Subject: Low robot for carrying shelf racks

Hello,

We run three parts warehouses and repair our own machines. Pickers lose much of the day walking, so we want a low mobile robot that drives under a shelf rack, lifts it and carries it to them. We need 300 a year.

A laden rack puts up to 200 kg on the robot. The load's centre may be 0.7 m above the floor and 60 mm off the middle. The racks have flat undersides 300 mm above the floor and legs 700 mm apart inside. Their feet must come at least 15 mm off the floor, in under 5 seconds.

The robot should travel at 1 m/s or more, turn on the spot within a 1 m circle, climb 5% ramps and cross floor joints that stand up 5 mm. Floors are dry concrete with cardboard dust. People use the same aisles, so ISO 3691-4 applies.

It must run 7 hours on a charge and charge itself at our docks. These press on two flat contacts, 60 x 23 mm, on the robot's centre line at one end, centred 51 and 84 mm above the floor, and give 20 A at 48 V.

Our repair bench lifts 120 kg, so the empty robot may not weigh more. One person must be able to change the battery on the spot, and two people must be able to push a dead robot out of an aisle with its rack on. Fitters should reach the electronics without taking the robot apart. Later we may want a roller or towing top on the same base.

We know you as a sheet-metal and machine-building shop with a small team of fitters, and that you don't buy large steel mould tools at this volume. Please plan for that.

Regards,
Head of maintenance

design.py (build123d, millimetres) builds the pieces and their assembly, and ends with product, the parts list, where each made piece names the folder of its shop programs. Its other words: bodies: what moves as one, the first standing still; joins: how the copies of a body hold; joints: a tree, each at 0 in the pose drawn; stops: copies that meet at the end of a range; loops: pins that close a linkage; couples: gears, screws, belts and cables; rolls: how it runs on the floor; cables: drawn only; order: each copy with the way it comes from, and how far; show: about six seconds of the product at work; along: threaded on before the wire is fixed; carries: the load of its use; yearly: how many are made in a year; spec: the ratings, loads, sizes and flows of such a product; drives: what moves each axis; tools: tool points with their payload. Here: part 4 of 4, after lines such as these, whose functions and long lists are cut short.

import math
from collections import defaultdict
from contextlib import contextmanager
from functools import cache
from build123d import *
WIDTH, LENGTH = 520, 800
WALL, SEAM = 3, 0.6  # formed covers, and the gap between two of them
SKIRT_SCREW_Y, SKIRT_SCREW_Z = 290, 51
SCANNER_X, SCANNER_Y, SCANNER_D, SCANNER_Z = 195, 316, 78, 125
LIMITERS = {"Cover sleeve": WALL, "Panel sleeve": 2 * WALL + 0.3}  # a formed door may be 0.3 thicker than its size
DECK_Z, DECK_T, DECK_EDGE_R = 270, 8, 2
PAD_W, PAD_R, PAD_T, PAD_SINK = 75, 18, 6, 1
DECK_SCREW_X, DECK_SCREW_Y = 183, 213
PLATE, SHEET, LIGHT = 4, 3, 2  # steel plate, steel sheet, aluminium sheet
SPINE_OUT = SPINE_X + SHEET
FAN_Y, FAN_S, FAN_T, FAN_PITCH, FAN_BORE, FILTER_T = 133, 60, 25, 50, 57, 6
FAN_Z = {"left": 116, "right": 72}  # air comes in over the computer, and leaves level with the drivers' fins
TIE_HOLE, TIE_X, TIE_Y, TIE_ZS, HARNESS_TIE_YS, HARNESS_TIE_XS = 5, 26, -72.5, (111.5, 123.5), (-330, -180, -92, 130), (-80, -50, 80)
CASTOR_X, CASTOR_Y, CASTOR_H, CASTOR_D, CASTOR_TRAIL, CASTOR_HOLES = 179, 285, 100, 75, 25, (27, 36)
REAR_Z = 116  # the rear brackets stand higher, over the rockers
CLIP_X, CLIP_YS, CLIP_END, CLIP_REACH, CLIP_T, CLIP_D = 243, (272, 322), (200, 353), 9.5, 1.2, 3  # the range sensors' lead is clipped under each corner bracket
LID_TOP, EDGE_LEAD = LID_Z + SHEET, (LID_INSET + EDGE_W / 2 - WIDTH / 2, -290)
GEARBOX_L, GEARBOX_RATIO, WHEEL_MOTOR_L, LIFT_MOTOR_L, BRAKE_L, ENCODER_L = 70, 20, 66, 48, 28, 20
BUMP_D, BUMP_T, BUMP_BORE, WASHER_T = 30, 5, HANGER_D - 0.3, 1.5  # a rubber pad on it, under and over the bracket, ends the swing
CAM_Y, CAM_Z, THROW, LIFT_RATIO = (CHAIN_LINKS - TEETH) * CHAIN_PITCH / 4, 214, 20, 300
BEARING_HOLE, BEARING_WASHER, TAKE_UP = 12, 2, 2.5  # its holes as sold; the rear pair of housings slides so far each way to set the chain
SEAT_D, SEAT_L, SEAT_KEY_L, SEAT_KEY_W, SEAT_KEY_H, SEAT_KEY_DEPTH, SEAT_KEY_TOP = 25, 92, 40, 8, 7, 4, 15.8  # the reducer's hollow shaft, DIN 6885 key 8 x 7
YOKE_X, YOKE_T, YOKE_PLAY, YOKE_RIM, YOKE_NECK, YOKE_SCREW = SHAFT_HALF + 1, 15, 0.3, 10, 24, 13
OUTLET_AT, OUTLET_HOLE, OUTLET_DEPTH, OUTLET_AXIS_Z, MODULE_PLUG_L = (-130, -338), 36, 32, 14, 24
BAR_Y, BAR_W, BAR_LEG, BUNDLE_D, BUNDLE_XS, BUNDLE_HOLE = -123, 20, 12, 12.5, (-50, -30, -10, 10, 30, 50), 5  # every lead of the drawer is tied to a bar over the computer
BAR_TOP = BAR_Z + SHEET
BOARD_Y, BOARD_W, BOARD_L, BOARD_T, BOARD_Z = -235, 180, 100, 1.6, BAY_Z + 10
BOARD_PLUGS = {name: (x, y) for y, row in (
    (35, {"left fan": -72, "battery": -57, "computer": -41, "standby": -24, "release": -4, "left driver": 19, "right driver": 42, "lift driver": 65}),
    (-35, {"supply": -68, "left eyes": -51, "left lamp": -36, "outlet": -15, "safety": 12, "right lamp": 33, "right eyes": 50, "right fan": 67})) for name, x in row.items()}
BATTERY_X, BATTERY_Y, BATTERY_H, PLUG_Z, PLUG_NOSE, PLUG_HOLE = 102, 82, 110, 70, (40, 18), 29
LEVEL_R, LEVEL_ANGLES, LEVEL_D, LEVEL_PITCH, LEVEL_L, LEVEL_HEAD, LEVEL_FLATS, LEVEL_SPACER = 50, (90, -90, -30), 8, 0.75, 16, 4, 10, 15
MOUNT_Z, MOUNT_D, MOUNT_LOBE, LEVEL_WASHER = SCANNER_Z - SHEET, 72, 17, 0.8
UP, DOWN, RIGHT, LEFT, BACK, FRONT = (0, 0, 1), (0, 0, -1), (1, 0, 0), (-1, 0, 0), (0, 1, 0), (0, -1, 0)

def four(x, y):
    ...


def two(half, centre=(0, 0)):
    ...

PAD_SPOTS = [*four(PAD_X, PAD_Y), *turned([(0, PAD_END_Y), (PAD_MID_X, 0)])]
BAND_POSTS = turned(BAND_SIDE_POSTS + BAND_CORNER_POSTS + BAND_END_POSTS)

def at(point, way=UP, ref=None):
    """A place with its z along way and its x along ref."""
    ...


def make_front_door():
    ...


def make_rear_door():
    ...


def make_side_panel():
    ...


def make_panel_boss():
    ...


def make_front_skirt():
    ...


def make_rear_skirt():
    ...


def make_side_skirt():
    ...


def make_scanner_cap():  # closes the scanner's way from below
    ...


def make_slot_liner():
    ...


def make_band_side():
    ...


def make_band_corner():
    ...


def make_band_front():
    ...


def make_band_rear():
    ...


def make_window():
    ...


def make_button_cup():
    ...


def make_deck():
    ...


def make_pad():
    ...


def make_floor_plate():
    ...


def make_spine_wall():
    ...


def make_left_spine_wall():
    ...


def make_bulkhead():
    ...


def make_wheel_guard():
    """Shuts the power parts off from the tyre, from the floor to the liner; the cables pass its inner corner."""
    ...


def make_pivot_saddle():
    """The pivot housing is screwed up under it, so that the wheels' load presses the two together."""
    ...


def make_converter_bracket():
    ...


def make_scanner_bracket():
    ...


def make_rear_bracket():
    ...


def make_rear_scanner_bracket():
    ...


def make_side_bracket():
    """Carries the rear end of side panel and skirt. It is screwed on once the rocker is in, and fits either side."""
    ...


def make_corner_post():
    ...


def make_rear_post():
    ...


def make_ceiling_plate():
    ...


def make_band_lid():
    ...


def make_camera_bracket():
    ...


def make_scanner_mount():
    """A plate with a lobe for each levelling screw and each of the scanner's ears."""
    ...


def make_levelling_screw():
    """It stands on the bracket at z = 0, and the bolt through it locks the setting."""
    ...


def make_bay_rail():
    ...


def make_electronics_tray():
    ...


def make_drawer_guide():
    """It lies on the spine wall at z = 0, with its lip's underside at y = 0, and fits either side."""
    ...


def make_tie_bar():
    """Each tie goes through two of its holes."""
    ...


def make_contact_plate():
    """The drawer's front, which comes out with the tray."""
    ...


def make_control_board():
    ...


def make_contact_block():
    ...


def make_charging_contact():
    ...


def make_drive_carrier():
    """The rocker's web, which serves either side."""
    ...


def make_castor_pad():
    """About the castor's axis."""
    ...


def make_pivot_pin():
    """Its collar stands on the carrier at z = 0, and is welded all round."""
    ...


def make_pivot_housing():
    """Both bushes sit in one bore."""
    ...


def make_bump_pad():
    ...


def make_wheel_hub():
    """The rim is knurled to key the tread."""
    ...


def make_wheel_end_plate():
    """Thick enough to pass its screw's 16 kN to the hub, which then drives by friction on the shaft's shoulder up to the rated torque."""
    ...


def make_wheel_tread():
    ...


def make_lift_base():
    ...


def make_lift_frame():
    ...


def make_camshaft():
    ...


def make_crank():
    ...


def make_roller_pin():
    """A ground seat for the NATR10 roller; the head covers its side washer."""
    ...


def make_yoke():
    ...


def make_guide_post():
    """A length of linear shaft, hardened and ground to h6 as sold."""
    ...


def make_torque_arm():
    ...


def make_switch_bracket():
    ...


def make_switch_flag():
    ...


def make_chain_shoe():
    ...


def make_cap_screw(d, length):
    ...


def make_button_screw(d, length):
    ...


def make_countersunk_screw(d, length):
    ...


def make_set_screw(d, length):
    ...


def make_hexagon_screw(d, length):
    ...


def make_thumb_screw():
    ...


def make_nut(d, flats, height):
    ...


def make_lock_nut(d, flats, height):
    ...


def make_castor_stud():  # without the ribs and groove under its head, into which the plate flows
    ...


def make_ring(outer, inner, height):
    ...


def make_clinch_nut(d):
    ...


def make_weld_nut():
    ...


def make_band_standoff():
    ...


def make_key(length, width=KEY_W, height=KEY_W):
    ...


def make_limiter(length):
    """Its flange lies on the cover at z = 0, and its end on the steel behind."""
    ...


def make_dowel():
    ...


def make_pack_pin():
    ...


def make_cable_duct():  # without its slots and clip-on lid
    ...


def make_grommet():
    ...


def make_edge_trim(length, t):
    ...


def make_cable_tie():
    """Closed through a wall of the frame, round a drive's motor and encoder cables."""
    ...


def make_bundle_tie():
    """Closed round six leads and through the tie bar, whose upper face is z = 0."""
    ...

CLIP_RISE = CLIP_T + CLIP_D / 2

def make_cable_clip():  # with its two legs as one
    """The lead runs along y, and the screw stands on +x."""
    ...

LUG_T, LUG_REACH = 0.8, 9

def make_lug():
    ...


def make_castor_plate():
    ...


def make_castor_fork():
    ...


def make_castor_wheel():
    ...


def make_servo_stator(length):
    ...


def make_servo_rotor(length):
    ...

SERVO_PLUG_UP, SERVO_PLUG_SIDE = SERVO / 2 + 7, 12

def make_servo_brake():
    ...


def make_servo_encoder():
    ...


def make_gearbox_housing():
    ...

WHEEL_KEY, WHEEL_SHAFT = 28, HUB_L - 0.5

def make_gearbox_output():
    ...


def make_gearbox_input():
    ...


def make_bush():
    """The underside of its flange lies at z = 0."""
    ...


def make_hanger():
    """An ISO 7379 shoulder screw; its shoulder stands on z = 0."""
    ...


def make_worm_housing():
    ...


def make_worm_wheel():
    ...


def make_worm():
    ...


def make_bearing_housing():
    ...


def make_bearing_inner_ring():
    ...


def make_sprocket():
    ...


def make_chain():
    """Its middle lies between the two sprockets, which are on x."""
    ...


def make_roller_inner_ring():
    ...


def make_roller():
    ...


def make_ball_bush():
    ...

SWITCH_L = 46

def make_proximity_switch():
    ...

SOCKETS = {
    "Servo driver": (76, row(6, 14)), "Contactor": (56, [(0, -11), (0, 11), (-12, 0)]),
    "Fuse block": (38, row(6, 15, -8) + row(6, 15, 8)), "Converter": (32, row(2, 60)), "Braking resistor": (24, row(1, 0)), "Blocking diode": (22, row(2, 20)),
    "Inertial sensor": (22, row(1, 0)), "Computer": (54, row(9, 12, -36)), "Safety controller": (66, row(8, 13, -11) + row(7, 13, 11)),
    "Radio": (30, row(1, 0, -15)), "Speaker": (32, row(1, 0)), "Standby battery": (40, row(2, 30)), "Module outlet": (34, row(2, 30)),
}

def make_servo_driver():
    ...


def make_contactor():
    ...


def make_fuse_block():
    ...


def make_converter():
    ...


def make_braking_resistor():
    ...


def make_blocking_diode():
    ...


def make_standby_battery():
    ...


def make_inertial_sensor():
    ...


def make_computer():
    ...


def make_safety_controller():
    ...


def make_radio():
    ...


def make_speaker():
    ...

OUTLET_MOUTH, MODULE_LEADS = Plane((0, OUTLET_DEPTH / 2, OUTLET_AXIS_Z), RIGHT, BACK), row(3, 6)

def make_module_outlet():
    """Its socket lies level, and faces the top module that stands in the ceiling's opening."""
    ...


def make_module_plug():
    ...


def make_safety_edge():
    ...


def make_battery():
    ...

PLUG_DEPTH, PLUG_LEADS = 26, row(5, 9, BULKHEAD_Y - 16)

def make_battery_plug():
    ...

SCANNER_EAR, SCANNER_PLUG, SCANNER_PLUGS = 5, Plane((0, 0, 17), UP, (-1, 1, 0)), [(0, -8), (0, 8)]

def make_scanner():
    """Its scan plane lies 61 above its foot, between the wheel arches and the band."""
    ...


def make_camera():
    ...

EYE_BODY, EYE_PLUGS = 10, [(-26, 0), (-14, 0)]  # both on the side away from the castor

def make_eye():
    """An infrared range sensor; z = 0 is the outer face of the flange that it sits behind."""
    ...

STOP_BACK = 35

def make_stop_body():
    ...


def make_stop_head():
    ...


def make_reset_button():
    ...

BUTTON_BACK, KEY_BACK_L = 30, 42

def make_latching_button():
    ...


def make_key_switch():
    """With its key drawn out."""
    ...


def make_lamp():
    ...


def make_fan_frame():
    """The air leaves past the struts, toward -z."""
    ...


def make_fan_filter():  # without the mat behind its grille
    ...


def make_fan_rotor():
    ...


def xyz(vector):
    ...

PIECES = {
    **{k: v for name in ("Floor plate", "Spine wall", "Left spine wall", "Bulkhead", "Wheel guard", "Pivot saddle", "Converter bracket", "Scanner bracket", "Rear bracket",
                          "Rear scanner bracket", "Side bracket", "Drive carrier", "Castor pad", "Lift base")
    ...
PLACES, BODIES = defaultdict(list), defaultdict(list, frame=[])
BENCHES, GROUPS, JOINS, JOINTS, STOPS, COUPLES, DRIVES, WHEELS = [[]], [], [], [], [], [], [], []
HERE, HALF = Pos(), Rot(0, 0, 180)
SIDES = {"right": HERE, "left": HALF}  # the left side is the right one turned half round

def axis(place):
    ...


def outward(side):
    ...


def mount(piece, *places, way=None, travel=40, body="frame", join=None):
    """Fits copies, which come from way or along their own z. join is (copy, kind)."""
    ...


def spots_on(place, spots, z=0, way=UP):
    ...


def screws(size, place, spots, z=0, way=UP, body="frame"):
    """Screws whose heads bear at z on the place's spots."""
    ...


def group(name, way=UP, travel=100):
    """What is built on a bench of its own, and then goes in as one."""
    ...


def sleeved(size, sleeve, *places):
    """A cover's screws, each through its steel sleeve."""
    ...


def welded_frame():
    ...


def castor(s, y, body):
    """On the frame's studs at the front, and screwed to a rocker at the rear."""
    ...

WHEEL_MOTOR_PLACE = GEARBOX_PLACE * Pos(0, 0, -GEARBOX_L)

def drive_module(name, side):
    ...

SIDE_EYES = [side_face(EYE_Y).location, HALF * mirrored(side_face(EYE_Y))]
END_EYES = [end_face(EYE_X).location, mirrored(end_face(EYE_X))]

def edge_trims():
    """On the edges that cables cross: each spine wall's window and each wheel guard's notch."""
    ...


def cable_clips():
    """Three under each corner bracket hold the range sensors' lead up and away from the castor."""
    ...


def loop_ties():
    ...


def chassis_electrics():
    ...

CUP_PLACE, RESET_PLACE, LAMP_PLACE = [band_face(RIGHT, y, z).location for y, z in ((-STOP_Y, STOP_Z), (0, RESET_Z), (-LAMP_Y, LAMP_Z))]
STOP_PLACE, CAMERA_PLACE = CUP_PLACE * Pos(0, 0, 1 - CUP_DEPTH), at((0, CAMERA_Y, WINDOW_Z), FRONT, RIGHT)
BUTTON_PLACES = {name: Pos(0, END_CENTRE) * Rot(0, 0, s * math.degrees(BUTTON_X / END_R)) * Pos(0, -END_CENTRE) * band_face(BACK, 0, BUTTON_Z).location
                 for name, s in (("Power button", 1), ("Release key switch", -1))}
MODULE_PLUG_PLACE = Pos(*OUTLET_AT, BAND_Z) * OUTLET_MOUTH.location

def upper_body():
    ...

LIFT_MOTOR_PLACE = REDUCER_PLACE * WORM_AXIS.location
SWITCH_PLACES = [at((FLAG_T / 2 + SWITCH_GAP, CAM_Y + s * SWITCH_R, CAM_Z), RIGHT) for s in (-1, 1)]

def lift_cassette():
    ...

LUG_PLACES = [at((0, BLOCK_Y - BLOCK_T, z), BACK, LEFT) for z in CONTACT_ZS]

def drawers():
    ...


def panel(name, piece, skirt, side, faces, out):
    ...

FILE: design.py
def covers():
    for name, side in SIDES.items():
        out = outward(side)
        mount("Side skirt", side, way=out)
        sleeved("Button screw M4x8", "Cover sleeve", *spots_on(side * Plane.YZ.location, two(SKIRT_SCREW_Y, (0, SKIRT_SCREW_Z)), WIDTH / 2 - WALL))
        panel(f"{name} panel", "Side panel", None, side, SIDE_EYES, out)
    panel("front door", "Front door", "Front skirt", HALF, END_EYES, FRONT)
    panel("rear door", "Rear door", "Rear skirt", HERE, END_EYES, BACK)
    with group("lid", UP, 40):
        lid, = mount("Band lid", HERE)
        mount("Safety edge", HERE, join=(lid, "glue"))
    screws("Button screw M4x8", HERE, BAND_POSTS, LID_TOP)
    with group("deck", UP, 40):
        deck, = mount("Deck", HERE, body="deck")
        mount("Pad", *spots_on(HERE, PAD_SPOTS, DECK_Z + DECK_T - PAD_SINK), body="deck", join=(deck, "glue"))
    screws("Countersunk screw M8x20", HERE, four(DECK_SCREW_X, DECK_SCREW_Y), DECK_Z + DECK_T, body="deck")


welded_frame()
cable_clips()
castor(1, -CASTOR_Y, "frame")
castor(-1, -CASTOR_Y, "frame")
edge_trims()
chassis_electrics()
for side_name, side_place in SIDES.items():
    drive_module(side_name, side_place)
loop_ties()
upper_body()
lift_cassette()
drawers()
covers()


# ---------------------------------------------------------------- harness
def plugs(unit_name, piece=None, copy=0):
    top, spots = SOCKETS[unit_name]
    return spots_on(PLACES[piece or unit_name][copy], spots, top)


def motor_plugs(place, length, s):
    """Power with brake, and encoder; both leave sideways, toward the motor's s * y."""
    return [place * at((SERVO_PLUG_UP - 0.5, y + s * half, -length - z), (0, s, 0)) for y, half, z in ((SERVO_PLUG_SIDE, 8, 11), (-SERVO_PLUG_SIDE, 7, BRAKE_L + 10))]


def eye_plugs(s):
    """In and out of the four range sensors on the side s, from front to rear."""
    on_side = sorted([eye for eye in PLACES["Range sensor"] if eye.position.X * s > 0], key=lambda eye: eye.position.Y)
    round_body = lambda plug: math.atan2(plug.position.Y, s * plug.position.X)
    return [plug for eye in on_side for plug in sorted(spots_on(eye, EYE_PLUGS, -PLATE - EYE_BODY - 3, DOWN), key=round_body)]


BUNDLE_LAY = [(2.5, 2.5), (-2.5, 2.5), (2, -3.5), (-2, -3.5), (4.5, -1), (-4.5, -1)]  # six leads in one tie, thickest first


def tied(bundle, lead, y0, y1):
    """The straight stretch of a drawer's lead, through its tie on the bar."""
    across, up = BUNDLE_LAY[lead]
    return [(BUNDLE_XS[bundle] + across, y, BAR_TOP + BUNDLE_D / 2 + up) for y in (y0, y1)]


def clipped(s, end, under):
    """A range sensor's lead round the corner of a bracket whose underside is at under, through its three clips, from the side to the end."""
    (x, y), cut = CLIP_END, 18
    path = [(CLIP_X, CLIP_YS[0] - cut), (CLIP_X, y - cut), (CLIP_X - cut, y), (x - cut, y)]
    return [(s * u, end * v, under - CLIP_RISE) for u, v in path]


def cable(d, colour, start, end, corners, sprung=None):
    """A lead from plug to plug, bent round its corners. sprung is (body, plug): a free loop comes first, from there to start."""
    points = [start.position, *map(Vector, corners), end.position]
    run = [(points[0], axis(start))]
    for a, b, c in zip(points, points[1:], points[2:]):
        come, go = (b - a).normalized(), (c - b).normalized()
        cut = (3 * d + 1) * math.tan(math.radians(come.get_angle(go)) / 2)
        run += [(b - come * cut, come), (b + go * cut, go)]
    run = [(p, way) for k, (p, way) in enumerate(run) if k == 0 or min((p - run[k - 1][0]).length, (p - points[-1]).length) > 2] + [(points[-1], -axis(end))]
    loop = [[sprung[0], xyz(sprung[1].position), xyz(axis(sprung[1]))]] if sprung else []
    return {"d": d, "finish": colour + " rubber", "through": loop + [["frame", xyz(p), xyz(way)] for p, way in run]}


FUSES, COMPUTER, SAFETY, OUTLET = plugs("Fuse block"), plugs("Computer"), plugs("Safety controller"), plugs("Module outlet")
DRIVER = {name: plugs("Servo driver", copy=k) for k, name in enumerate(("right", "left", "lift"))}  # control, safety, encoder, motor, supply, resistor
CONTACTOR = [plugs("Contactor", copy=k) for k in range(2)]  # in, out, coil with mirror contact
CHARGER, DIODE, STANDBY = plugs("Contactor", "Charge contactor"), plugs("Blocking diode"), plugs("Standby battery")  # as a contactor; cathode, anode; charger and minus, plus
RAIL_24, RAIL_12, PACK = plugs("Converter", "Converter 24 V"), plugs("Converter", "Converter 12 V"), spots_on(HERE, PLUG_LEADS, PLUG_Z + 12)
BOARD = {name: Pos(x, BOARD_Y + y, BOARD_Z + BOARD_T) for name, (x, y) in BOARD_PLUGS.items()}
MOTOR = {"right": motor_plugs(WHEEL_MOTOR_PLACE, WHEEL_MOTOR_L, 1), "left": motor_plugs(HALF * WHEEL_MOTOR_PLACE, WHEEL_MOTOR_L, -1),
         "lift": motor_plugs(LIFT_MOTOR_PLACE, LIFT_MOTOR_L, -1)}
TIES = {"right": [at((86, -46, 120), RIGHT), at((78, -58, 124), RIGHT)], "left": [at((0, -70, 120), RIGHT), at((TIE_X - 4, -64, 114), RIGHT)]}  # the free loops end here
EYES = {"right": eye_plugs(1), "left": eye_plugs(-1)}
SCANNER = {name: spots_on(place * SCANNER_PLUG.location, SCANNER_PLUGS, SCANNER_D / 2 + 8) for name, place in zip(("front", "rear"), PLACES["Scanner"])}
STOP_PLUG = {name: [side * STOP_PLACE * Rot(0, 0, turn) * at((10.5, 0, 7 - STOP_BACK), RIGHT) for turn in (0, -90, 180)]
             for name, side in SIDES.items()}  # the two stop channels; in and out of the third contact
RESET_PLUG, LAMP_PLUG = [{name: side * place * at((0, 0, -16), DOWN) for name, side in SIDES.items()} for place in (RESET_PLACE, LAMP_PLACE)]
FAN_LEAD = {name: at((s * (SPINE_OUT + FAN_T - 2), -FAN_Y - FAN_S / 2, FAN_Z[name]), FRONT) for name, s in (("right", 1), ("left", -1))}
LUGS, SWITCHES = [place * Pos(LUG_REACH, 0, 9) for place in LUG_PLACES], [place * Pos(0, 0, SWITCH_L) for place in SWITCH_PLACES]
CAMERA_PLUG, EDGE_PLUG = CAMERA_PLACE * at((52, 0, 10), RIGHT), at((*EDGE_LEAD, LID_TOP), DOWN)
POWER_PLUG, RELEASE_PLUG = [place * at((0, 0, -back), DOWN) for place, back in zip(BUTTON_PLACES.values(), (BUTTON_BACK, KEY_BACK_L))]
RELEASE_FEED = BUTTON_PLACES["Release key switch"] * at((0, -10, 5 - KEY_BACK_L), FRONT)
MODULE = spots_on(MODULE_PLUG_PLACE, MODULE_LEADS, MODULE_PLUG_L)

# 48 V: battery (24 Ah, 40 A fuse) - two contactors in series - three servo drivers, each on a 20 A fuse.
#   A wheel draws 10 A at rated torque and 21 A at the peak, the lift 5 A; the drivers limit the torque to the "peak" of each drive.
#   Each driver feeds its motor and 24 V brake by one cable and reads its encoder by another; the lift's driver has the braking resistor.
# On and off: the power button switches the battery's discharge pole, and with it everything; the isolator opens both plus poles.
# Charging, 20 A: plus contact - charge contactor - blocking diode - 25 A fuse - the battery's charge pole. This path has no link to the 48 V bus.
#   A safe output of the safety controller feeds the contactor's 24 V coil, so it is open when the robot is off, isolated, without battery or stopped.
#   At the dock the computer asks for it, at standstill only, and then calls the dock on by WLAN. To leave, it calls the dock off and lets the contactor drop;
#   travel is allowed once the mirror contact reads open. Diode and open contactor each keep the contacts dead. A battery too flat to start is changed.
# 24 V, 6 A: converter - control board - drivers' logic and brakes (3 x 0.3 A), fans, lamps, range sensors, module outlet,
#   standby battery, and the safety controller, which feeds both scanners.
# 12 V, 8 A: converter - computer - radio; the computer gives 5 V by USB to camera, speaker and inertial sensor.
# Emergency stop: either button (2 NC each, and a third in the brake release) makes the safety controller drop all three contactors, both torque-off
#   channels, which run straight to each driver, and both brake channels: on the board one feeds the coils' plus and the other closes their minus. Reset starts it again.
# Protective stop: the safety controller reads both wheels' encoders, and switches the scanners' fields by speed and direction (2.2 m long at 1.2 m/s).
#   The computer may ask for the short dock and rack fields; they are granted under 0.3 m/s only. A person in a field makes the drivers brake
#   at 1.5 m/s2, torque goes off at standstill, and the robot goes on by itself 2 s after the field is clear.
# Rack: the computer finds the rack's legs in both scanners' distances, and starts the lift only within 10 of the middle between them.
# Deck: a finger in the closing gap presses the safety edge, which stands 3 above the band's rim, and that stops the lift within 1 mm
#   (17 mm/s at a gap of 10, 50 ms). Holding a reset button then raises the deck. The edge is muted only while the down switch is on.
#   The lift's edge and both its switches reach safety controller and board by the module plug; a roller or towing top takes the place of
#   lift, lid and deck, and plugs into the same socket.
# Brake release, 0.6 A: standby battery - right stop button - left stop button - key switch - wheel brakes - key switch - the board's HOLD transistor - minus.
#   The key must be held against its spring, and its NC contact keeps the torque off meanwhile. Letting go, or either stop button, closes the brakes, on or off.
#   While the robot is on, the safety controller's HOLD output cuts the release from 0.3 m/s, until the robot stands and the key is let go.
# Air: the left fan blows filtered air into the electronics bay, across computer and safety controller; the right one blows it out, onto the drivers' fins.
# Each lead of the electronics drawer is tied to the drawer's bar, so no pull reaches a plug. From there it lies in a loop to the tie where it leaves the bay,
#   long enough for the 240 that the drawer comes out to its stops.
# Each cable has all the cores that its unit needs. Drawn are the ties of the drawer and of the rockers' loops, and the clips over the castors; the other ties go
#   through the holes in spine walls, bulkheads and ceiling plate, and round posts and standoffs
CABLES = [
    cable(6, "orange", TIES["right"][0], DRIVER["right"][3],  # right motor and brake
          [(114, -46, 120), (114, -98, 120), (160, -98, 120), (160, -98, 160), (199, -98, 160), (199, -98, 126),
           (199, -105, 116)], ("right suspension", MOTOR["right"][0])),
    cable(4, "green", TIES["right"][1], DRIVER["right"][2],  # right encoder
          [(90, -58, 124), (100, -58, 114), (120, -58, 114), (120, -92, 114), (158, -92, 114), (158, -92, 148), (185, -92, 148), (185, -92, 128),
           (185, -105, 116)], ("right suspension", MOTOR["right"][1])),
    cable(6, "orange", TIES["left"][0], DRIVER["left"][3],  # left motor and brake
          [(62, -70, 120), (74, -70, 128), (88, -70, 128), (104, -54, 128), (152, -54, 128), (152, -90, 128), (152, -106, 144), (152, -137, 144),
           (199, -137, 144)], ("left suspension", MOTOR["left"][0])),
    cable(4, "green", TIES["left"][1], DRIVER["left"][2],  # left encoder
          [(40, -64, 114), (52, -52, 114), (150, -52, 114), (150, -52, 144), (150, -104, 144), (185, -104, 144),
           (185, -137, 144)], ("left suspension", MOTOR["left"][1])),
    cable(6, "orange", MOTOR["lift"][0], DRIVER["lift"][3], [(120, 11, 200), (120, 11, 154), (120, -169, 154), (199, -169, 154)]),  # lift motor and brake
    cable(4, "green", MOTOR["lift"][1], DRIVER["lift"][2],  # lift encoder
          [(120, 38, 200), (120, 14, 200), (120, -10, 176), (120, -169, 176), (120, -169, 148), (185, -169, 148)]),
    cable(5, "red", PACK[0], FUSES[11],  # battery plus, 6 mm2
          [(-18, 60, 128), (-100, 60, 128), (-100, -58, 128), (-152, -58, 128), (-152, -161, 128), (-152, -161, 88), (-146, -161, 78)]),
    cable(5, "black", PACK[1], FUSES[5], [(-9, 60, 133), (-100, 40, 122), (-100, -58, 122), (-150, -58, 122), (-146, -177, 122)]),  # battery minus, 6 mm2
    cable(5, "red", FUSES[10], CONTACTOR[0][0],  # to the first contactor
          [(-160, -161, 108), (-160, -162, 114), (-160, -162, 134), (-160, -131, 134), (-160, -131, 110), (-148, -131, 98)]),
    cable(5, "red", CONTACTOR[0][1], CONTACTOR[1][0],  # to the second contactor
          [(-148, -109, 106), (-186, -109, 106), (-196, -98, 106), (-220, -98, 106), (-220, -131, 106), (-188, -131, 106)]),
    cable(5, "red", CONTACTOR[1][1], FUSES[2], [(-188, -109, 108), (-188, -177, 108), (-188, -177, 82), (-190, -177, 76)]),  # switched bus
    cable(6, "black", FUSES[7], DRIVER["right"][4],  # right driver, twisted pair of 2.5 mm2
          [(-206, -161, 112), (-206, -92, 112), (-114, -92, 112), (-114, -46, 112), (-44, -46, 112), (-32, -46, 104), (124, -46, 104), (124, -46, 150), (124, -105, 150),
           (213, -105, 150)]),
    cable(6, "black", FUSES[8], DRIVER["left"][4],  # left driver, twisted pair of 2.5 mm2
          [(-190, -161, 80), (-166, -161, 104), (-166, -161, 162), (-120, -161, 162), (-120, -268, 162), (142, -268, 162), (154, -268, 152), (213, -268, 152),
           (213, -137, 152)]),
    cable(6, "black", FUSES[9], DRIVER["lift"][4],  # lift driver, twisted pair of 2.5 mm2
          [(-176, -161, 80), (-176, -168, 92), (-176, -168, 126), (-114, -168, 126), (-114, -252, 126), (-114, -252, 166), (118, -252, 166), (138, -252, 146),
           (156, -252, 146), (168, -242, 146), (213, -242, 146), (213, -169, 146)]),
    cable(5, "black", DRIVER["lift"][5], plugs("Braking resistor")[0],  # braking resistor
          [(227, -169, 140), (227, -217, 140), (208, -217, 140), (200, -217, 144), (180, -217, 144)]),
    cable(5, "red", LUGS[1], CHARGER[0],  # charging plus
          [(-9, -348, 84), (2, -348, 125), (-18, -148, 113), *tied(2, 1, -130, -109), (-38, -92, 131), (-79, -118, 124), (-93, -215, 117), (-127, -218, 122),
           (-127, -178, 120), (-228, -178, 120), (-228, -131, 120)]),
    cable(5, "red", CHARGER[1], DIODE[1], [(-228, -109, 152), (-228, -346, 152), (-150, -346, 152)]),  # to the blocking diode
    cable(5, "red", DIODE[0], FUSES[0], [(-170, -346, 146), (-228, -346, 146), (-228, -177, 146), (-228, -177, 88), (-220, -177, 78)]),  # to the 25 A charging fuse
    cable(5, "red", FUSES[6], PACK[2],  # charging fuse to the battery's charge pole, 6 mm2
          [(-220, -161, 134), (-106, -37, 106), (-79, -37, 125), (-79, 34, 134), (0, 60, 134)]),
    cable(5, "black", LUGS[0], FUSES[4],  # charging minus
          [(-9, -341, 51), (-8, -341, 126), *tied(2, 0, -241, -109), (-7, -96, 135), (-66, -100, 135), (-91, -213, 128), (-119, -205, 133), (-160, -177, 106)]),
    cable(5, "black", FUSES[1], RAIL_24[0],  # 48 V to the 24 V converter
          [(-206, -177, 78), (-206, -184, 88), (-206, -184, 118), (-216, -184, 128), (-216, -184, 152), (-216, -262, 152), (-212, -270, 152), (-212, -290, 152)]),
    cable(5, "black", FUSES[3], RAIL_12[0], [(-176, -177, 78), (-176, -184, 88), (-176, -184, 152), (-176, -219, 152), (-212, -219, 152)]),  # 48 V to the 12 V converter
    cable(5, "blue", BOARD["supply"], RAIL_24[1],  # 24 V
          [(-68, -270, 117), *tied(0, 1, -128, -103), (-87, -103, 120), (-80, -237, 108), (-138, -272, 156), (-152, -290, 152)]),
    cable(5, "blue", COMPUTER[0], RAIL_12[1],  # 12 V
          [(-48, -167, 115), *tied(0, 0, -129, -102), (-79, -102, 131), (-90, -163, 127), (-87, -212, 122), (-113, -224, 127), (-116, -219, 158), (-152, -219, 158)]),
    cable(4, "grey", BOARD["computer"], COMPUTER[2], [(-41, -200, 111), (-24, -167, 116)]),  # CAN to the computer
    cable(5, "yellow", BOARD["safety"], SAFETY[11], [(12, -270, 121), (0, -302, 127)]),  # 24 V to the safety controller, both brake channels back
    cable(4, "green", SAFETY[10], COMPUTER[5], [(-13, -302, 125), (-13, -167, 125), (12, -167, 103)]),  # Ethernet: requests for the dock and rack fields
    cable(5, "grey", BOARD["right driver"], DRIVER["right"][0],  # right driver: 24 V, CAN, brake
          [(42, -200, 98), (32, -154, 118), *tied(4, 0, -130, -102), (84, -102, 134), (84, -212, 134), (157, -212, 134), (157, -105, 134)]),
    cable(4, "yellow", SAFETY[14], DRIVER["right"][1],  # right driver: two torque-off channels, encoder
          [(39, -302, 123), (54, -161, 101), *tied(5, 3, -141, -101), (90, -101, 115), (90, -215, 115), (171, -224, 134), (171, -105, 134)]),
    cable(5, "grey", BOARD["left driver"], DRIVER["left"][0],  # left driver: 24 V, CAN, brake
          [(19, -200, 95), (23, -165, 116), *tied(4, 1, -129, -103), (37, -103, 150), (76, -208, 121), (157, -210, 128), (157, -137, 128)]),
    cable(4, "yellow", SAFETY[13], DRIVER["left"][1],  # left driver: two torque-off channels, encoder
          [(26, -302, 122), *tied(3, 2, -143, -98), (42, -98, 120), (85, -213, 128), (158, -216, 130), (171, -137, 130)]),
    cable(5, "grey", BOARD["lift driver"], DRIVER["lift"][0],  # lift driver: 24 V, CAN, brake
          [(65, -200, 119), *tied(5, 0, -129, -102), (100, -105, 134), (90, -193, 120), (107, -216, 133), (157, -169, 126)]),
    cable(4, "yellow", SAFETY[12], DRIVER["lift"][1],  # lift driver: two torque-off channels, encoder
          [(13, -302, 127), *tied(3, 0, -141, -97), (36, -97, 122), (68, -214, 122), (171, -214, 126), (171, -169, 126)]),
    cable(4, "grey", BOARD["battery"], PACK[3],  # battery data
          [(-57, -200, 103), *tied(0, 3, -156, -92), (-92, -92, 149), (-92, -186, 149), (-62, -186, 149), (-42, 60, 154), (9, 60, 154)]),
    cable(3, "black", COMPUTER[4], plugs("Inertial sensor")[0],  # inertial sensor
          [(0, -167, 105), *tied(3, 1, -135, -83), (35, -83, 150), (97, -83, 150), (97, -83, 101), (0, -83, 101), (0, -83, 72), (0, -54, 72)]),
    cable(5, "yellow", SAFETY[7], SCANNER["front"][0],  # front scanner: 24 V, field selection and safe outputs
          [(46, -324, 126), *tied(5, 1, -128, -89), (48, -89, 147), (94, -285, 125), (134, -324, 142)]),
    cable(5, "yellow", SAFETY[8], SCANNER["rear"][0],  # rear scanner: 24 V, field selection and safe outputs
          [(-39, -302, 124), (-39, -156, 124), *tied(1, 1, -132, -103), (-53, -103, 135), (-69, -258, 135), (-70, -258, 172), (-122, -258, 172), (-122, 140, 172),
           (-112, 230, 142), (-112, 324, 142)]),
    cable(4, "green", COMPUTER[8], SCANNER["front"][1],  # front scanner: Ethernet
          [(48, -167, 107), (53, -149, 109), *tied(5, 2, -138, -106), (80, -106, 111), (80, -286, 111), (142, -308, 142)]),
    cable(4, "green", COMPUTER[1], SCANNER["rear"][1],  # rear scanner: Ethernet
          [(-36, -167, 109), (-32, -149, 109), *tied(1, 3, -132, -97), (-89, -97, 135), (-89, -211, 135), (-122, -211, 135), (-124, -175, 151), (-127, 262, 149),
           (-127, 308, 142)]),
    cable(3, "yellow", SAFETY[0], CONTACTOR[0][2],  # first contactor's coil and mirror contact
          [(-46, -324, 118), (-38, -180, 118), *tied(0, 4, -133, -104), (-74, -104, 109), (-74, -216, 125), (-160, -208, 138), (-160, -120, 138)]),
    cable(3, "yellow", SAFETY[1], CONTACTOR[1][2],  # second contactor's coil and mirror contact
          [(-32, -324, 120), (-17, -175, 105), *tied(1, 4, -128, -98), (-69, -98, 130), (-94, -201, 130), (-113, -215, 118), (-138, -188, 110), (-200, -194, 110),
           (-200, -120, 110)]),
    cable(3, "yellow", SAFETY[9], CHARGER[2],  # charge contactor's coil and mirror contact
          [(-26, -302, 124), (-24, -184, 111), *tied(2, 5, -128, -107), (-40, -113, 128), (-55, -220, 128), (-164, -211, 138), (-240, -120, 138)]),
    cable(4, "yellow", SAFETY[6], STOP_PLUG["right"][0],  # right stop button
          [(32, -324, 123), *tied(4, 3, -187, -93), (38, -93, 127), (38, -216, 156), (62, -272, 208), (218, -272, 208), (218, -199, 208), (218, -199, 235)]),
    cable(4, "yellow", SAFETY[2], STOP_PLUG["left"][0],  # left stop button
          [(-20, -324, 124), (-33, -291, 124), *tied(1, 2, -142, -87), (-36, -87, 149), (-36, -199, 149), (-56, -272, 208), (-218, -272, 208), (-218, 199, 208),
           (-218, 199, 235)]),
    cable(3, "yellow", SAFETY[5], RESET_PLUG["right"],  # right reset button
          [(20, -324, 122), (20, -181, 118), *tied(3, 4, -136, -109), (24, -109, 123), (58, -256, 152), (58, -272, 212), (222, -272, 212), (222, 0, 212), (222, 0, 250)]),
    cable(3, "yellow", SAFETY[3], RESET_PLUG["left"],  # left reset button
          [(-6, -324, 118), (3, -210, 110), *tied(2, 4, -128, -109), (16, -109, 122), (16, -254, 125), (-18, -268, 212), (-222, -268, 212), (-222, 0, 212),
           (-222, 0, 250)]),
    cable(4, "yellow", SAFETY[4], OUTLET[1],  # module outlet: stop loop and lift switches
          [(6, -324, 121), (9, -294, 121), *tied(2, 2, -261, -101), (-16, -101, 129), (-40, -196, 129), (-34, -262, 208), (-34, -310, 208), (-115, -310, 208),
           (-115, -310, 250), (-115, -338, 250)]),
    cable(5, "grey", BOARD["outlet"], OUTLET[0],  # module outlet: 24 V, CAN and lift switches
          [(-15, -270, 117), (-21, -148, 120), *tied(1, 0, -133, -103), (-36, -103, 144), (-61, -259, 144), (-5, -259, 205), (-5, -291, 205), (-66, -338, 205),
           (-66, -338, 252), (-145, -338, 252)]),
    cable(3, "yellow", MODULE[2], EDGE_PLUG, [(-124, -288, 214), (-124, -288, 234), (-251, -288, 234), (-251, -288, 254), (-251, -290, 260)]),  # safety edge
    cable(3, "grey", MODULE[0], SWITCHES[0],  # lift down
          [(-136, -290, 214), (-136, -280, 204), (-136, -264, 204), (-106, -264, 204), (-106, -224, 204), (-106, -224, 164), (-106, 122, 164), (64, 122, 164),
           (64, 142, 164), (64, 142, 214)]),
    cable(3, "grey", MODULE[1], SWITCHES[1],  # lift up
          [(-130, -276, 214), (-70, -276, 214), (-70, -276, 188), (108, -276, 188), (108, 214, 188), (66, 214, 188), (66, 214, 214)]),
    cable(4, "green", COMPUTER[3], plugs("Radio")[0],  # radio: Ethernet and 12 V
          [(-12, -167, 110), (-14, -148, 110), *tied(2, 3, -132, -87), (-86, -87, 108), (-86, -196, 108), (-93, -229, 125), (-137, -202, 152), (-118, 276, 156),
           (-118, 276, 186), (-70, 276, 186), (-70, 276, 244), (-125, 276, 244), (-125, 305, 244)]),
    cable(4, "black", COMPUTER[7], CAMERA_PLUG,  # camera
          [(36, -167, 110), (32, -148, 110), *tied(4, 2, -130, -95), (68, -95, 148), (68, -252, 148), (68, -272, 206), (68, -367, 206), (68, -367, 233)]),
    cable(3, "black", COMPUTER[6], plugs("Speaker")[0],  # speaker
          [(24, -167, 110), *tied(4, 5, -134, -105), (25, -105, 130), (76, -217, 126), (125, -219, 126), (133, -219, 143), (114, -213, 156), (114, -115, 138),
           (114, 272, 156), (114, 272, 192), (-20, 272, 192), (-20, 272, 244), (-20, 320, 244)]),
    cable(3, "blue", BOARD["standby"], STANDBY[0],  # standby battery: charger and minus
          [(-24, -200, 90), *tied(3, 5, -141, -88), (96, -92, 105), (96, -213, 119), (131, -213, 119), (131, -84, 141), (110, -84, 152), (110, 263, 152), (110, 263, 182),
           (72, 263, 182), (72, 263, 252), (85, 320, 252)]),
    cable(3, "blue", STANDBY[1], STOP_PLUG["right"][1],  # standby battery's plus, through both stop buttons to the key switch
          [(115, 320, 253), (152, 320, 253), (152, 320, 212), (214, 320, 212), (214, -212, 212), (218, -227, 212)]),
    cable(3, "blue", STOP_PLUG["right"][2], STOP_PLUG["left"][1],
          [(218, -272, 235), (180, -272, 222), (-214, -272, 222), (-214, -240, 213), (-214, 212, 213), (-218, 227, 212)]),
    cable(3, "blue", STOP_PLUG["left"][2], RELEASE_FEED, [(-218, 280, 235), (-218, 280, 208), (-218, 362, 208), (23, 362, 208)]),
    cable(4, "blue", BOARD["release"], RELEASE_PLUG,  # key switch: feed to the brakes, their return, and the torque-off loop
          [(-4, -200, 103), *tied(3, 3, -157, -92), (41, -92, 132), (84, -215, 132), (124, -220, 132), (124, -220, 170), (128, 268, 170), (23, 268, 170), (23, 268, 206),
           (23, 341, 206), (23, 341, 239)]),
    cable(3, "blue", PACK[4], POWER_PLUG, [(18, 60, 130), (18, 40, 130), (112, 40, 130), (112, 276, 130), (112, 276, 192), (-22, 276, 192), (-22, 276, 241)]),  # on and off
    cable(3, "blue", BOARD["right lamp"], LAMP_PLUG["right"],  # right lamp, two cores
          [(33, -270, 100), (48, -201, 100), *tied(4, 4, -128, -101), (18, -102, 126), (54, -254, 153), (54, -272, 216), (222, -272, 216), (222, -110, 216),
           (222, -110, 247)]),
    cable(3, "blue", BOARD["right fan"], FAN_LEAD["right"],  # right fan
          [(67, -270, 98), *tied(5, 4, -128, -109), (77, -109, 114), (77, -222, 147), (131, -222, 113), (131, -188, 113), (131, -173, 72)]),
    cable(3, "grey", BOARD["right eyes"], EYES["right"][1],  # right range sensors, one after the other
          [(50, -270, 105), *tied(5, 5, -250, -109), (29, -109, 125), (70, -352, 125), (114, -378, 118), (194, -379, 118), (194, -379, 79), (194, -353, 79),
           (169, -353, 79)]),
    cable(3, "grey", EYES["right"][0], EYES["right"][2], [(157, -354, 79), *clipped(1, -1, CASTOR_H)[::-1], (218, -222, 79)]),
    cable(3, "grey", EYES["right"][3], EYES["right"][4],
          [(226, -210, 79), (226, -210, 60), (246, -210, 60), (246, -90, 60), (246, -90, 108), (136, -90, 108), (136, -30, 132), (136, 170, 132), (226, 170, 132),
           (226, 170, 79), (226, 210, 79)]),
    cable(3, "grey", EYES["right"][5], EYES["right"][6], [(218, 222, 79), *clipped(1, 1, REAR_Z), (169, 352, 79)]),
    cable(3, "blue", BOARD["left lamp"], LAMP_PLUG["left"],  # left lamp, two cores
          [(-36, -270, 107), (-46, -189, 107), *tied(1, 5, -128, -109), (-62, -109, 124), (-62, -248, 124), (-62, -274, 208), (-62, -294, 208), (-222, -294, 208),
           (-222, 110, 208), (-222, 110, 247)]),
    cable(3, "blue", BOARD["left fan"], FAN_LEAD["left"], [(-72, -200, 105), *tied(0, 5, -129, -109), (-78, -109, 105), (-78, -253, 126), (-131, -253, 116)]),  # left fan
    cable(3, "grey", BOARD["left eyes"], EYES["left"][1],  # left range sensors, one after the other
          [(-51, -270, 103), (-43, -156, 103), *tied(0, 2, -133, -91), (-48, -91, 144), (-87, -297, 144), (-121, -298, 110), (-114, -378, 110), (-194, -379, 110),
           (-194, -379, 79), (-194, -353, 79), (-169, -353, 79)]),
    cable(3, "grey", EYES["left"][0], EYES["left"][2], [(-157, -354, 79), *clipped(-1, -1, CASTOR_H)[::-1], (-218, -222, 79)]),
    cable(3, "grey", EYES["left"][3], EYES["left"][4],
          [(-226, -210, 79), (-226, -210, 40), (-250, -210, 40), (-250, -90, 40), (-114, -90, 40), (-114, -90, 134), (-114, 170, 134), (-226, 170, 134), (-226, 170, 79),
           (-226, 210, 79)]),
    cable(3, "grey", EYES["left"][5], EYES["left"][6], [(-218, 222, 79), *clipped(-1, 1, REAR_Z), (-169, 352, 79)]),
]


def copies(piece, shape):
    return [place * shape for place in PLACES[piece]]


if __name__ == "__main__":
    assembly = Compound(children=[
        *copies("Floor plate", make_floor_plate()),  # Floor plate
        *copies("Spine wall", make_spine_wall()),  # Spine wall
        *copies("Left spine wall", make_left_spine_wall()),  # Left spine wall
        *copies("Bulkhead", make_bulkhead()),  # Bulkhead
        *copies("Wheel guard", make_wheel_guard()),  # Wheel guard
        *copies("Pivot saddle", make_pivot_saddle()),  # Pivot saddle
        *copies("Converter bracket", make_converter_bracket()),  # Converter bracket
        *copies("Scanner bracket", make_scanner_bracket()),  # Scanner bracket
        *copies("Rear bracket", make_rear_bracket()),  # Rear bracket
        *copies("Rear scanner bracket", make_rear_scanner_bracket()),  # Rear scanner bracket
        *copies("Side bracket", make_side_bracket()),  # Side bracket
        *copies("Lift base", make_lift_base()),  # Lift base
        *copies("Corner post", make_corner_post()),  # Corner post
        *copies("Rear post", make_rear_post()),  # Rear post
        *copies("Ceiling plate", make_ceiling_plate()),  # Ceiling plate
        *copies("Lift frame", make_lift_frame()),  # Lift frame
        *copies("Scanner cap", make_scanner_cap()),  # Scanner cap
        *copies("Torque arm", make_torque_arm()),  # Torque arm
        *copies("Switch bracket", make_switch_bracket()),  # Switch bracket
        *copies("Switch flag", make_switch_flag()),  # Switch flag
        *copies("Camshaft", make_camshaft()),  # Camshaft
        *copies("Crank", make_crank()),  # Crank
        *copies("Roller pin", make_roller_pin()),  # Roller pin
        *copies("Yoke", make_yoke()),  # Yoke
        *copies("Guide post", make_guide_post()),  # Guide post
        *copies("Drive carrier", make_drive_carrier()),  # Drive carrier
        *copies("Castor pad", make_castor_pad()),  # Castor pad
        *copies("Pivot pin", make_pivot_pin()),  # Pivot pin
        *copies("Pivot housing", make_pivot_housing()),  # Pivot housing
        *copies("Wheel hub", make_wheel_hub()),  # Wheel hub
        *copies("Wheel end plate", make_wheel_end_plate()),  # Wheel end plate
        *copies("Scanner mount", make_scanner_mount()),  # Scanner mount
        *copies("Levelling screw", make_levelling_screw()),  # Levelling screw
        *copies("Electronics tray", make_electronics_tray()),  # Electronics tray
        *copies("Tie bar", make_tie_bar()),  # Tie bar
        *copies("Contact plate", make_contact_plate()),  # Contact plate
        *copies("Camera bracket", make_camera_bracket()),  # Camera bracket
        *copies("Band lid", make_band_lid()),  # Band lid
        *copies("Bay rail", make_bay_rail()),  # Bay rail
        *copies("Drawer guide", make_drawer_guide()),  # Drawer guide
        *copies("Chain shoe", make_chain_shoe()),  # Chain shoe
        *copies("Contact block", make_contact_block()),  # Contact block
        *copies("Front door", make_front_door()),  # Front door
        *copies("Rear door", make_rear_door()),  # Rear door
        *copies("Side panel", make_side_panel()),  # Side panel
        *copies("Panel boss", make_panel_boss()),  # Panel boss
        *copies("Band side", make_band_side()),  # Band side
        *copies("Band corner", make_band_corner()),  # Band corner
        *copies("Band front", make_band_front()),  # Band front
        *copies("Band rear", make_band_rear()),  # Band rear
        *copies("Button cup", make_button_cup()),  # Button cup
        *copies("Front skirt", make_front_skirt()),  # Front skirt
        *copies("Rear skirt", make_rear_skirt()),  # Rear skirt
        *copies("Side skirt", make_side_skirt()),  # Side skirt
        *copies("Slot liner", make_slot_liner()),  # Slot liner
        *copies("Window", make_window()),  # Window
        *copies("Deck", make_deck()),  # Deck
        *copies("Pad", make_pad()),  # Pad
        *copies("Bump pad", make_bump_pad()),  # Bump pad
        *copies("Wheel tread", make_wheel_tread()),  # Wheel tread
        *copies("Charging contact", make_charging_contact()),  # Charging contact
        *copies("Control board", make_control_board()),  # Control board

        *copies("Cap screw M3x35", make_cap_screw(3, 35)),  # Cap screw M3x35
        *copies("Cap screw M4x6", make_cap_screw(4, 6)),  # Cap screw M4x6
        *copies("Cap screw M4x8", make_cap_screw(4, 8)),  # Cap screw M4x8
        *copies("Cap screw M4x12", make_cap_screw(4, 12)),  # Cap screw M4x12
        *copies("Cap screw M4x16", make_cap_screw(4, 16)),  # Cap screw M4x16
        *copies("Cap screw M5x8", make_cap_screw(5, 8)),  # Cap screw M5x8
        *copies("Cap screw M5x16", make_cap_screw(5, 16)),  # Cap screw M5x16
        *copies("Cap screw M6x12", make_cap_screw(6, 12)),  # Cap screw M6x12
        *copies("Cap screw M6x16", make_cap_screw(6, 16)),  # Cap screw M6x16
        *copies("Cap screw M8x12", make_cap_screw(8, 12)),  # Cap screw M8x12
        *copies("Cap screw M8x16", make_cap_screw(8, 16)),  # Cap screw M8x16
        *copies("Cap screw M8x25", make_cap_screw(8, 25)),  # Cap screw M8x25
        *copies("Cap screw M10x35", make_cap_screw(10, 35)),  # Cap screw M10x35
        *copies("Button screw M3x8", make_button_screw(3, 8)),  # Button screw M3x8
        *copies("Button screw M3x10", make_button_screw(3, 10)),  # Button screw M3x10
        *copies("Button screw M4x8", make_button_screw(4, 8)),  # Button screw M4x8
        *copies("Button screw M4x10", make_button_screw(4, 10)),  # Button screw M4x10
        *copies("Button screw M4x12", make_button_screw(4, 12)),  # Button screw M4x12
        *copies("Button screw M5x16", make_button_screw(5, 16)),  # Button screw M5x16
        *copies("Button screw M6x12", make_button_screw(6, 12)),  # Button screw M6x12
        *copies("Countersunk screw M3x8", make_countersunk_screw(3, 8)),  # Countersunk screw M3x8
        *copies("Countersunk screw M5x12", make_countersunk_screw(5, 12)),  # Countersunk screw M5x12
        *copies("Countersunk screw M8x20", make_countersunk_screw(8, 20)),  # Countersunk screw M8x20
        *copies("Hexagon screw M4x20", make_hexagon_screw(4, 20)),  # Hexagon screw M4x20
        *copies("Hexagon screw M4x35", make_hexagon_screw(4, 35)),  # Hexagon screw M4x35
        *copies("Set screw M6x6", make_set_screw(6, 6)),  # Set screw M6x6
        *copies("Clinch nut M4", make_clinch_nut(4)),  # Clinch nut M4
        *copies("Clinch nut M5", make_clinch_nut(5)),  # Clinch nut M5
        *copies("Clinch nut M6", make_clinch_nut(6)),  # Clinch nut M6
        *copies("Board standoff", make_ring(4.2, 3, 10)),  # Board standoff
        *copies("Bearing nut", make_lock_nut(10, 16, 8.4)),  # Bearing nut
        *copies("Switch nut", make_nut(12, 18, 6)),  # Switch nut
        *copies("Reset nut", make_nut(8, 13, 4)),  # Reset nut
        *copies("Levelling nut", make_nut(8, 13, 4)),  # Levelling nut
        *copies("Lamp nut", make_nut(5, 8, 2.5)),  # Lamp nut
        *copies("Castor nut", make_lock_nut(8, 13, 6.8)),  # Castor nut
        *copies("Lug washer", make_ring(10, 5.3, 0.5)),  # Lug washer
        *copies("Bearing washer", make_ring(20, 10.5, BEARING_WASHER)),  # Bearing washer
        *copies("Levelling washer", make_ring(9, 4.3, LEVEL_WASHER)),  # Levelling washer
        *copies("Hanger", make_hanger()),  # Hanger
        *copies("Scanner spacer", make_ring(8, 4.3, LEVEL_SPACER)),  # Scanner spacer
        *copies("Cable clip", make_cable_clip()),  # Cable clip
        *copies("Castor stud", make_castor_stud()),  # Castor stud
        *copies("Edge trim 16", make_edge_trim(16, PLATE)),  # Edge trim 16
        *copies("Edge trim 40", make_edge_trim(40, SHEET)),  # Edge trim 40
        *copies("Edge trim 84", make_edge_trim(84, SHEET)),  # Edge trim 84
        *copies("Edge trim 120", make_edge_trim(120, PLATE)),  # Edge trim 120
        *copies("Cable tie", make_cable_tie()),  # Cable tie
        *copies("Bundle tie", make_bundle_tie()),  # Bundle tie
        *copies("Weld nut", make_weld_nut()),  # Weld nut
        *copies("Thumb screw", make_thumb_screw()),  # Thumb screw
        *copies("Band standoff", make_band_standoff()),  # Band standoff
        *copies("Rocker washer", make_ring(30, 8.4, WASHER_T)),  # Rocker washer
        *copies("Guide washer", make_ring(25, 6.4, 1.5)),  # Guide washer
        *copies("Key 14", make_key(14)),  # Key 14
        *copies("Key 20", make_key(20)),  # Key 20
        *copies("Key 28", make_key(WHEEL_KEY)),  # Key 28
        *copies("Key 40", make_key(SEAT_KEY_L, SEAT_KEY_W, SEAT_KEY_H)),  # Key 40
        *copies("Cover sleeve", make_limiter(LIMITERS["Cover sleeve"])),  # Cover sleeve
        *copies("Panel sleeve", make_limiter(LIMITERS["Panel sleeve"])),  # Panel sleeve
        *copies("Dowel", make_dowel()),  # Dowel
        *copies("Pack pin", make_pack_pin()),  # Pack pin
        *copies("Cable duct", make_cable_duct()),  # Cable duct
        *copies("Grommet", make_grommet()),  # Grommet
        *copies("Lug", make_lug()),  # Lug
        *copies("Castor plate", make_castor_plate()),  # Castor plate
        *copies("Castor fork", make_castor_fork()),  # Castor fork
        *copies("Castor wheel", make_castor_wheel()),  # Castor wheel
        *copies("Wheel motor stator", make_servo_stator(WHEEL_MOTOR_L)),  # Wheel motor stator
        *copies("Wheel motor rotor", make_servo_rotor(WHEEL_MOTOR_L)),  # Wheel motor rotor
        *copies("Wheel motor brake", make_servo_brake()),  # Wheel motor brake
        *copies("Wheel motor encoder", make_servo_encoder()),  # Wheel motor encoder
        *copies("Lift motor stator", make_servo_stator(LIFT_MOTOR_L)),  # Lift motor stator
        *copies("Lift motor rotor", make_servo_rotor(LIFT_MOTOR_L)),  # Lift motor rotor
        *copies("Lift motor brake", make_servo_brake()),  # Lift motor brake
        *copies("Lift motor encoder", make_servo_encoder()),  # Lift motor encoder
        *copies("Gearbox housing", make_gearbox_housing()),  # Gearbox housing
        *copies("Gearbox output", make_gearbox_output()),  # Gearbox output
        *copies("Gearbox input", make_gearbox_input()),  # Gearbox input
        *copies("Bush", make_bush()),  # Bush
        *copies("Reducer housing", make_worm_housing()),  # Reducer housing
        *copies("Worm wheel", make_worm_wheel()),  # Worm wheel
        *copies("Worm", make_worm()),  # Worm
        *copies("Bearing housing", make_bearing_housing()),  # Bearing housing
        *copies("Bearing inner ring", make_bearing_inner_ring()),  # Bearing inner ring
        *copies("Sprocket", make_sprocket()),  # Sprocket
        *copies("Chain", make_chain()),  # Chain
        *copies("Roller inner ring", make_roller_inner_ring()),  # Roller inner ring
        *copies("Roller", make_roller()),  # Roller
        *copies("Ball bush", make_ball_bush()),  # Ball bush
        *copies("Proximity switch", make_proximity_switch()),  # Proximity switch
        *copies("Servo driver", make_servo_driver()),  # Servo driver
        *copies("Contactor", make_contactor()),  # Contactor
        *copies("Charge contactor", make_contactor()),  # Charge contactor
        *copies("Blocking diode", make_blocking_diode()),  # Blocking diode
        *copies("Fuse block", make_fuse_block()),  # Fuse block
        *copies("Converter 24 V", make_converter()),  # Converter 24 V
        *copies("Converter 12 V", make_converter()),  # Converter 12 V
        *copies("Braking resistor", make_braking_resistor()),  # Braking resistor
        *copies("Inertial sensor", make_inertial_sensor()),  # Inertial sensor
        *copies("Computer", make_computer()),  # Computer
        *copies("Safety controller", make_safety_controller()),  # Safety controller
        *copies("Radio", make_radio()),  # Radio
        *copies("Speaker", make_speaker()),  # Speaker
        *copies("Module outlet", make_module_outlet()),  # Module outlet
        *copies("Module plug", make_module_plug()),  # Module plug
        *copies("Safety edge", make_safety_edge()),  # Safety edge
        *copies("Standby battery", make_standby_battery()),  # Standby battery
        *copies("Battery", make_battery()),  # Battery
        *copies("Battery plug", make_battery_plug()),  # Battery plug
        *copies("Scanner", make_scanner()),  # Scanner
        *copies("Camera", make_camera()),  # Camera
        *copies("Range sensor", make_eye()),  # Range sensor
        *copies("Stop body", make_stop_body()),  # Stop body
        *copies("Stop head", make_stop_head()),  # Stop head
        *copies("Stop nut", make_ring(29, 22, 6)),  # Stop nut
        *copies("Reset button", make_reset_button()),  # Reset button
        *copies("Power button", make_latching_button()),  # Power button
        *copies("Release key switch", make_key_switch()),  # Release key switch
        *copies("Lamp", make_lamp()),  # Lamp
        *copies("Fan frame", make_fan_frame()),  # Fan frame
        *copies("Fan rotor", make_fan_rotor()),  # Fan rotor
        *copies("Fan filter", make_fan_filter()),  # Fan filter
        *copies("Fan grille", make_fan_filter()),  # Fan grille
    ])

PAYLOAD = 200
product = {
    "name": "Warehouse lifting mobile robot",
    "yearly": 300,
    "pieces": PIECES,
    "bodies": dict(BODIES),
    "joins": JOINS,
    "joints": JOINTS,
    "stops": STOPS,
    "couples": COUPLES,
    "loops": [{"between": ["deck", "roller 1"], "type": "slot", "at": [YOKE_X + YOKE_T / 2, -CAM_Y, CAM_Z - THROW], "axis": [1, 0, 0], "along": [0, 1, 0]}],
    "drives": DRIVES,
    "tools": [{"on": "Deck-1", "at": [0, 0, DECK_Z + DECK_T], "payload_kg": PAYLOAD}],
    "rolls": {"along": [0, -1, 0], "wheels": WHEELS},
    "carries": [{"on": BODIES["deck"][-12:-4], "newtons": round(PAYLOAD * 9.81)}],
    "cables": CABLES,
    "order": GROUPS + BENCHES[0],
    "show": [{"move": {"roll": 500}, "seconds": 1.5}, {"move": {"lift": 180}, "seconds": 2}, {"move": {"roll": 0}, "seconds": 1.5}, {"move": {"lift": 0}, "seconds": 1.5}],
    "spec": {"size": [None, LENGTH, DECK_Z + DECK_T - PAD_SINK + PAD_T], "grams": 100000, "volts": 48, "run_hours": 7,  # 1,035 Wh usable at 140 W
             "work": [{"drive": "lift", "by": "motor", "out": "deck", "travel": 2 * THROW, "newtons": round(PAYLOAD * 9.81), "rated": 75000}]},
}
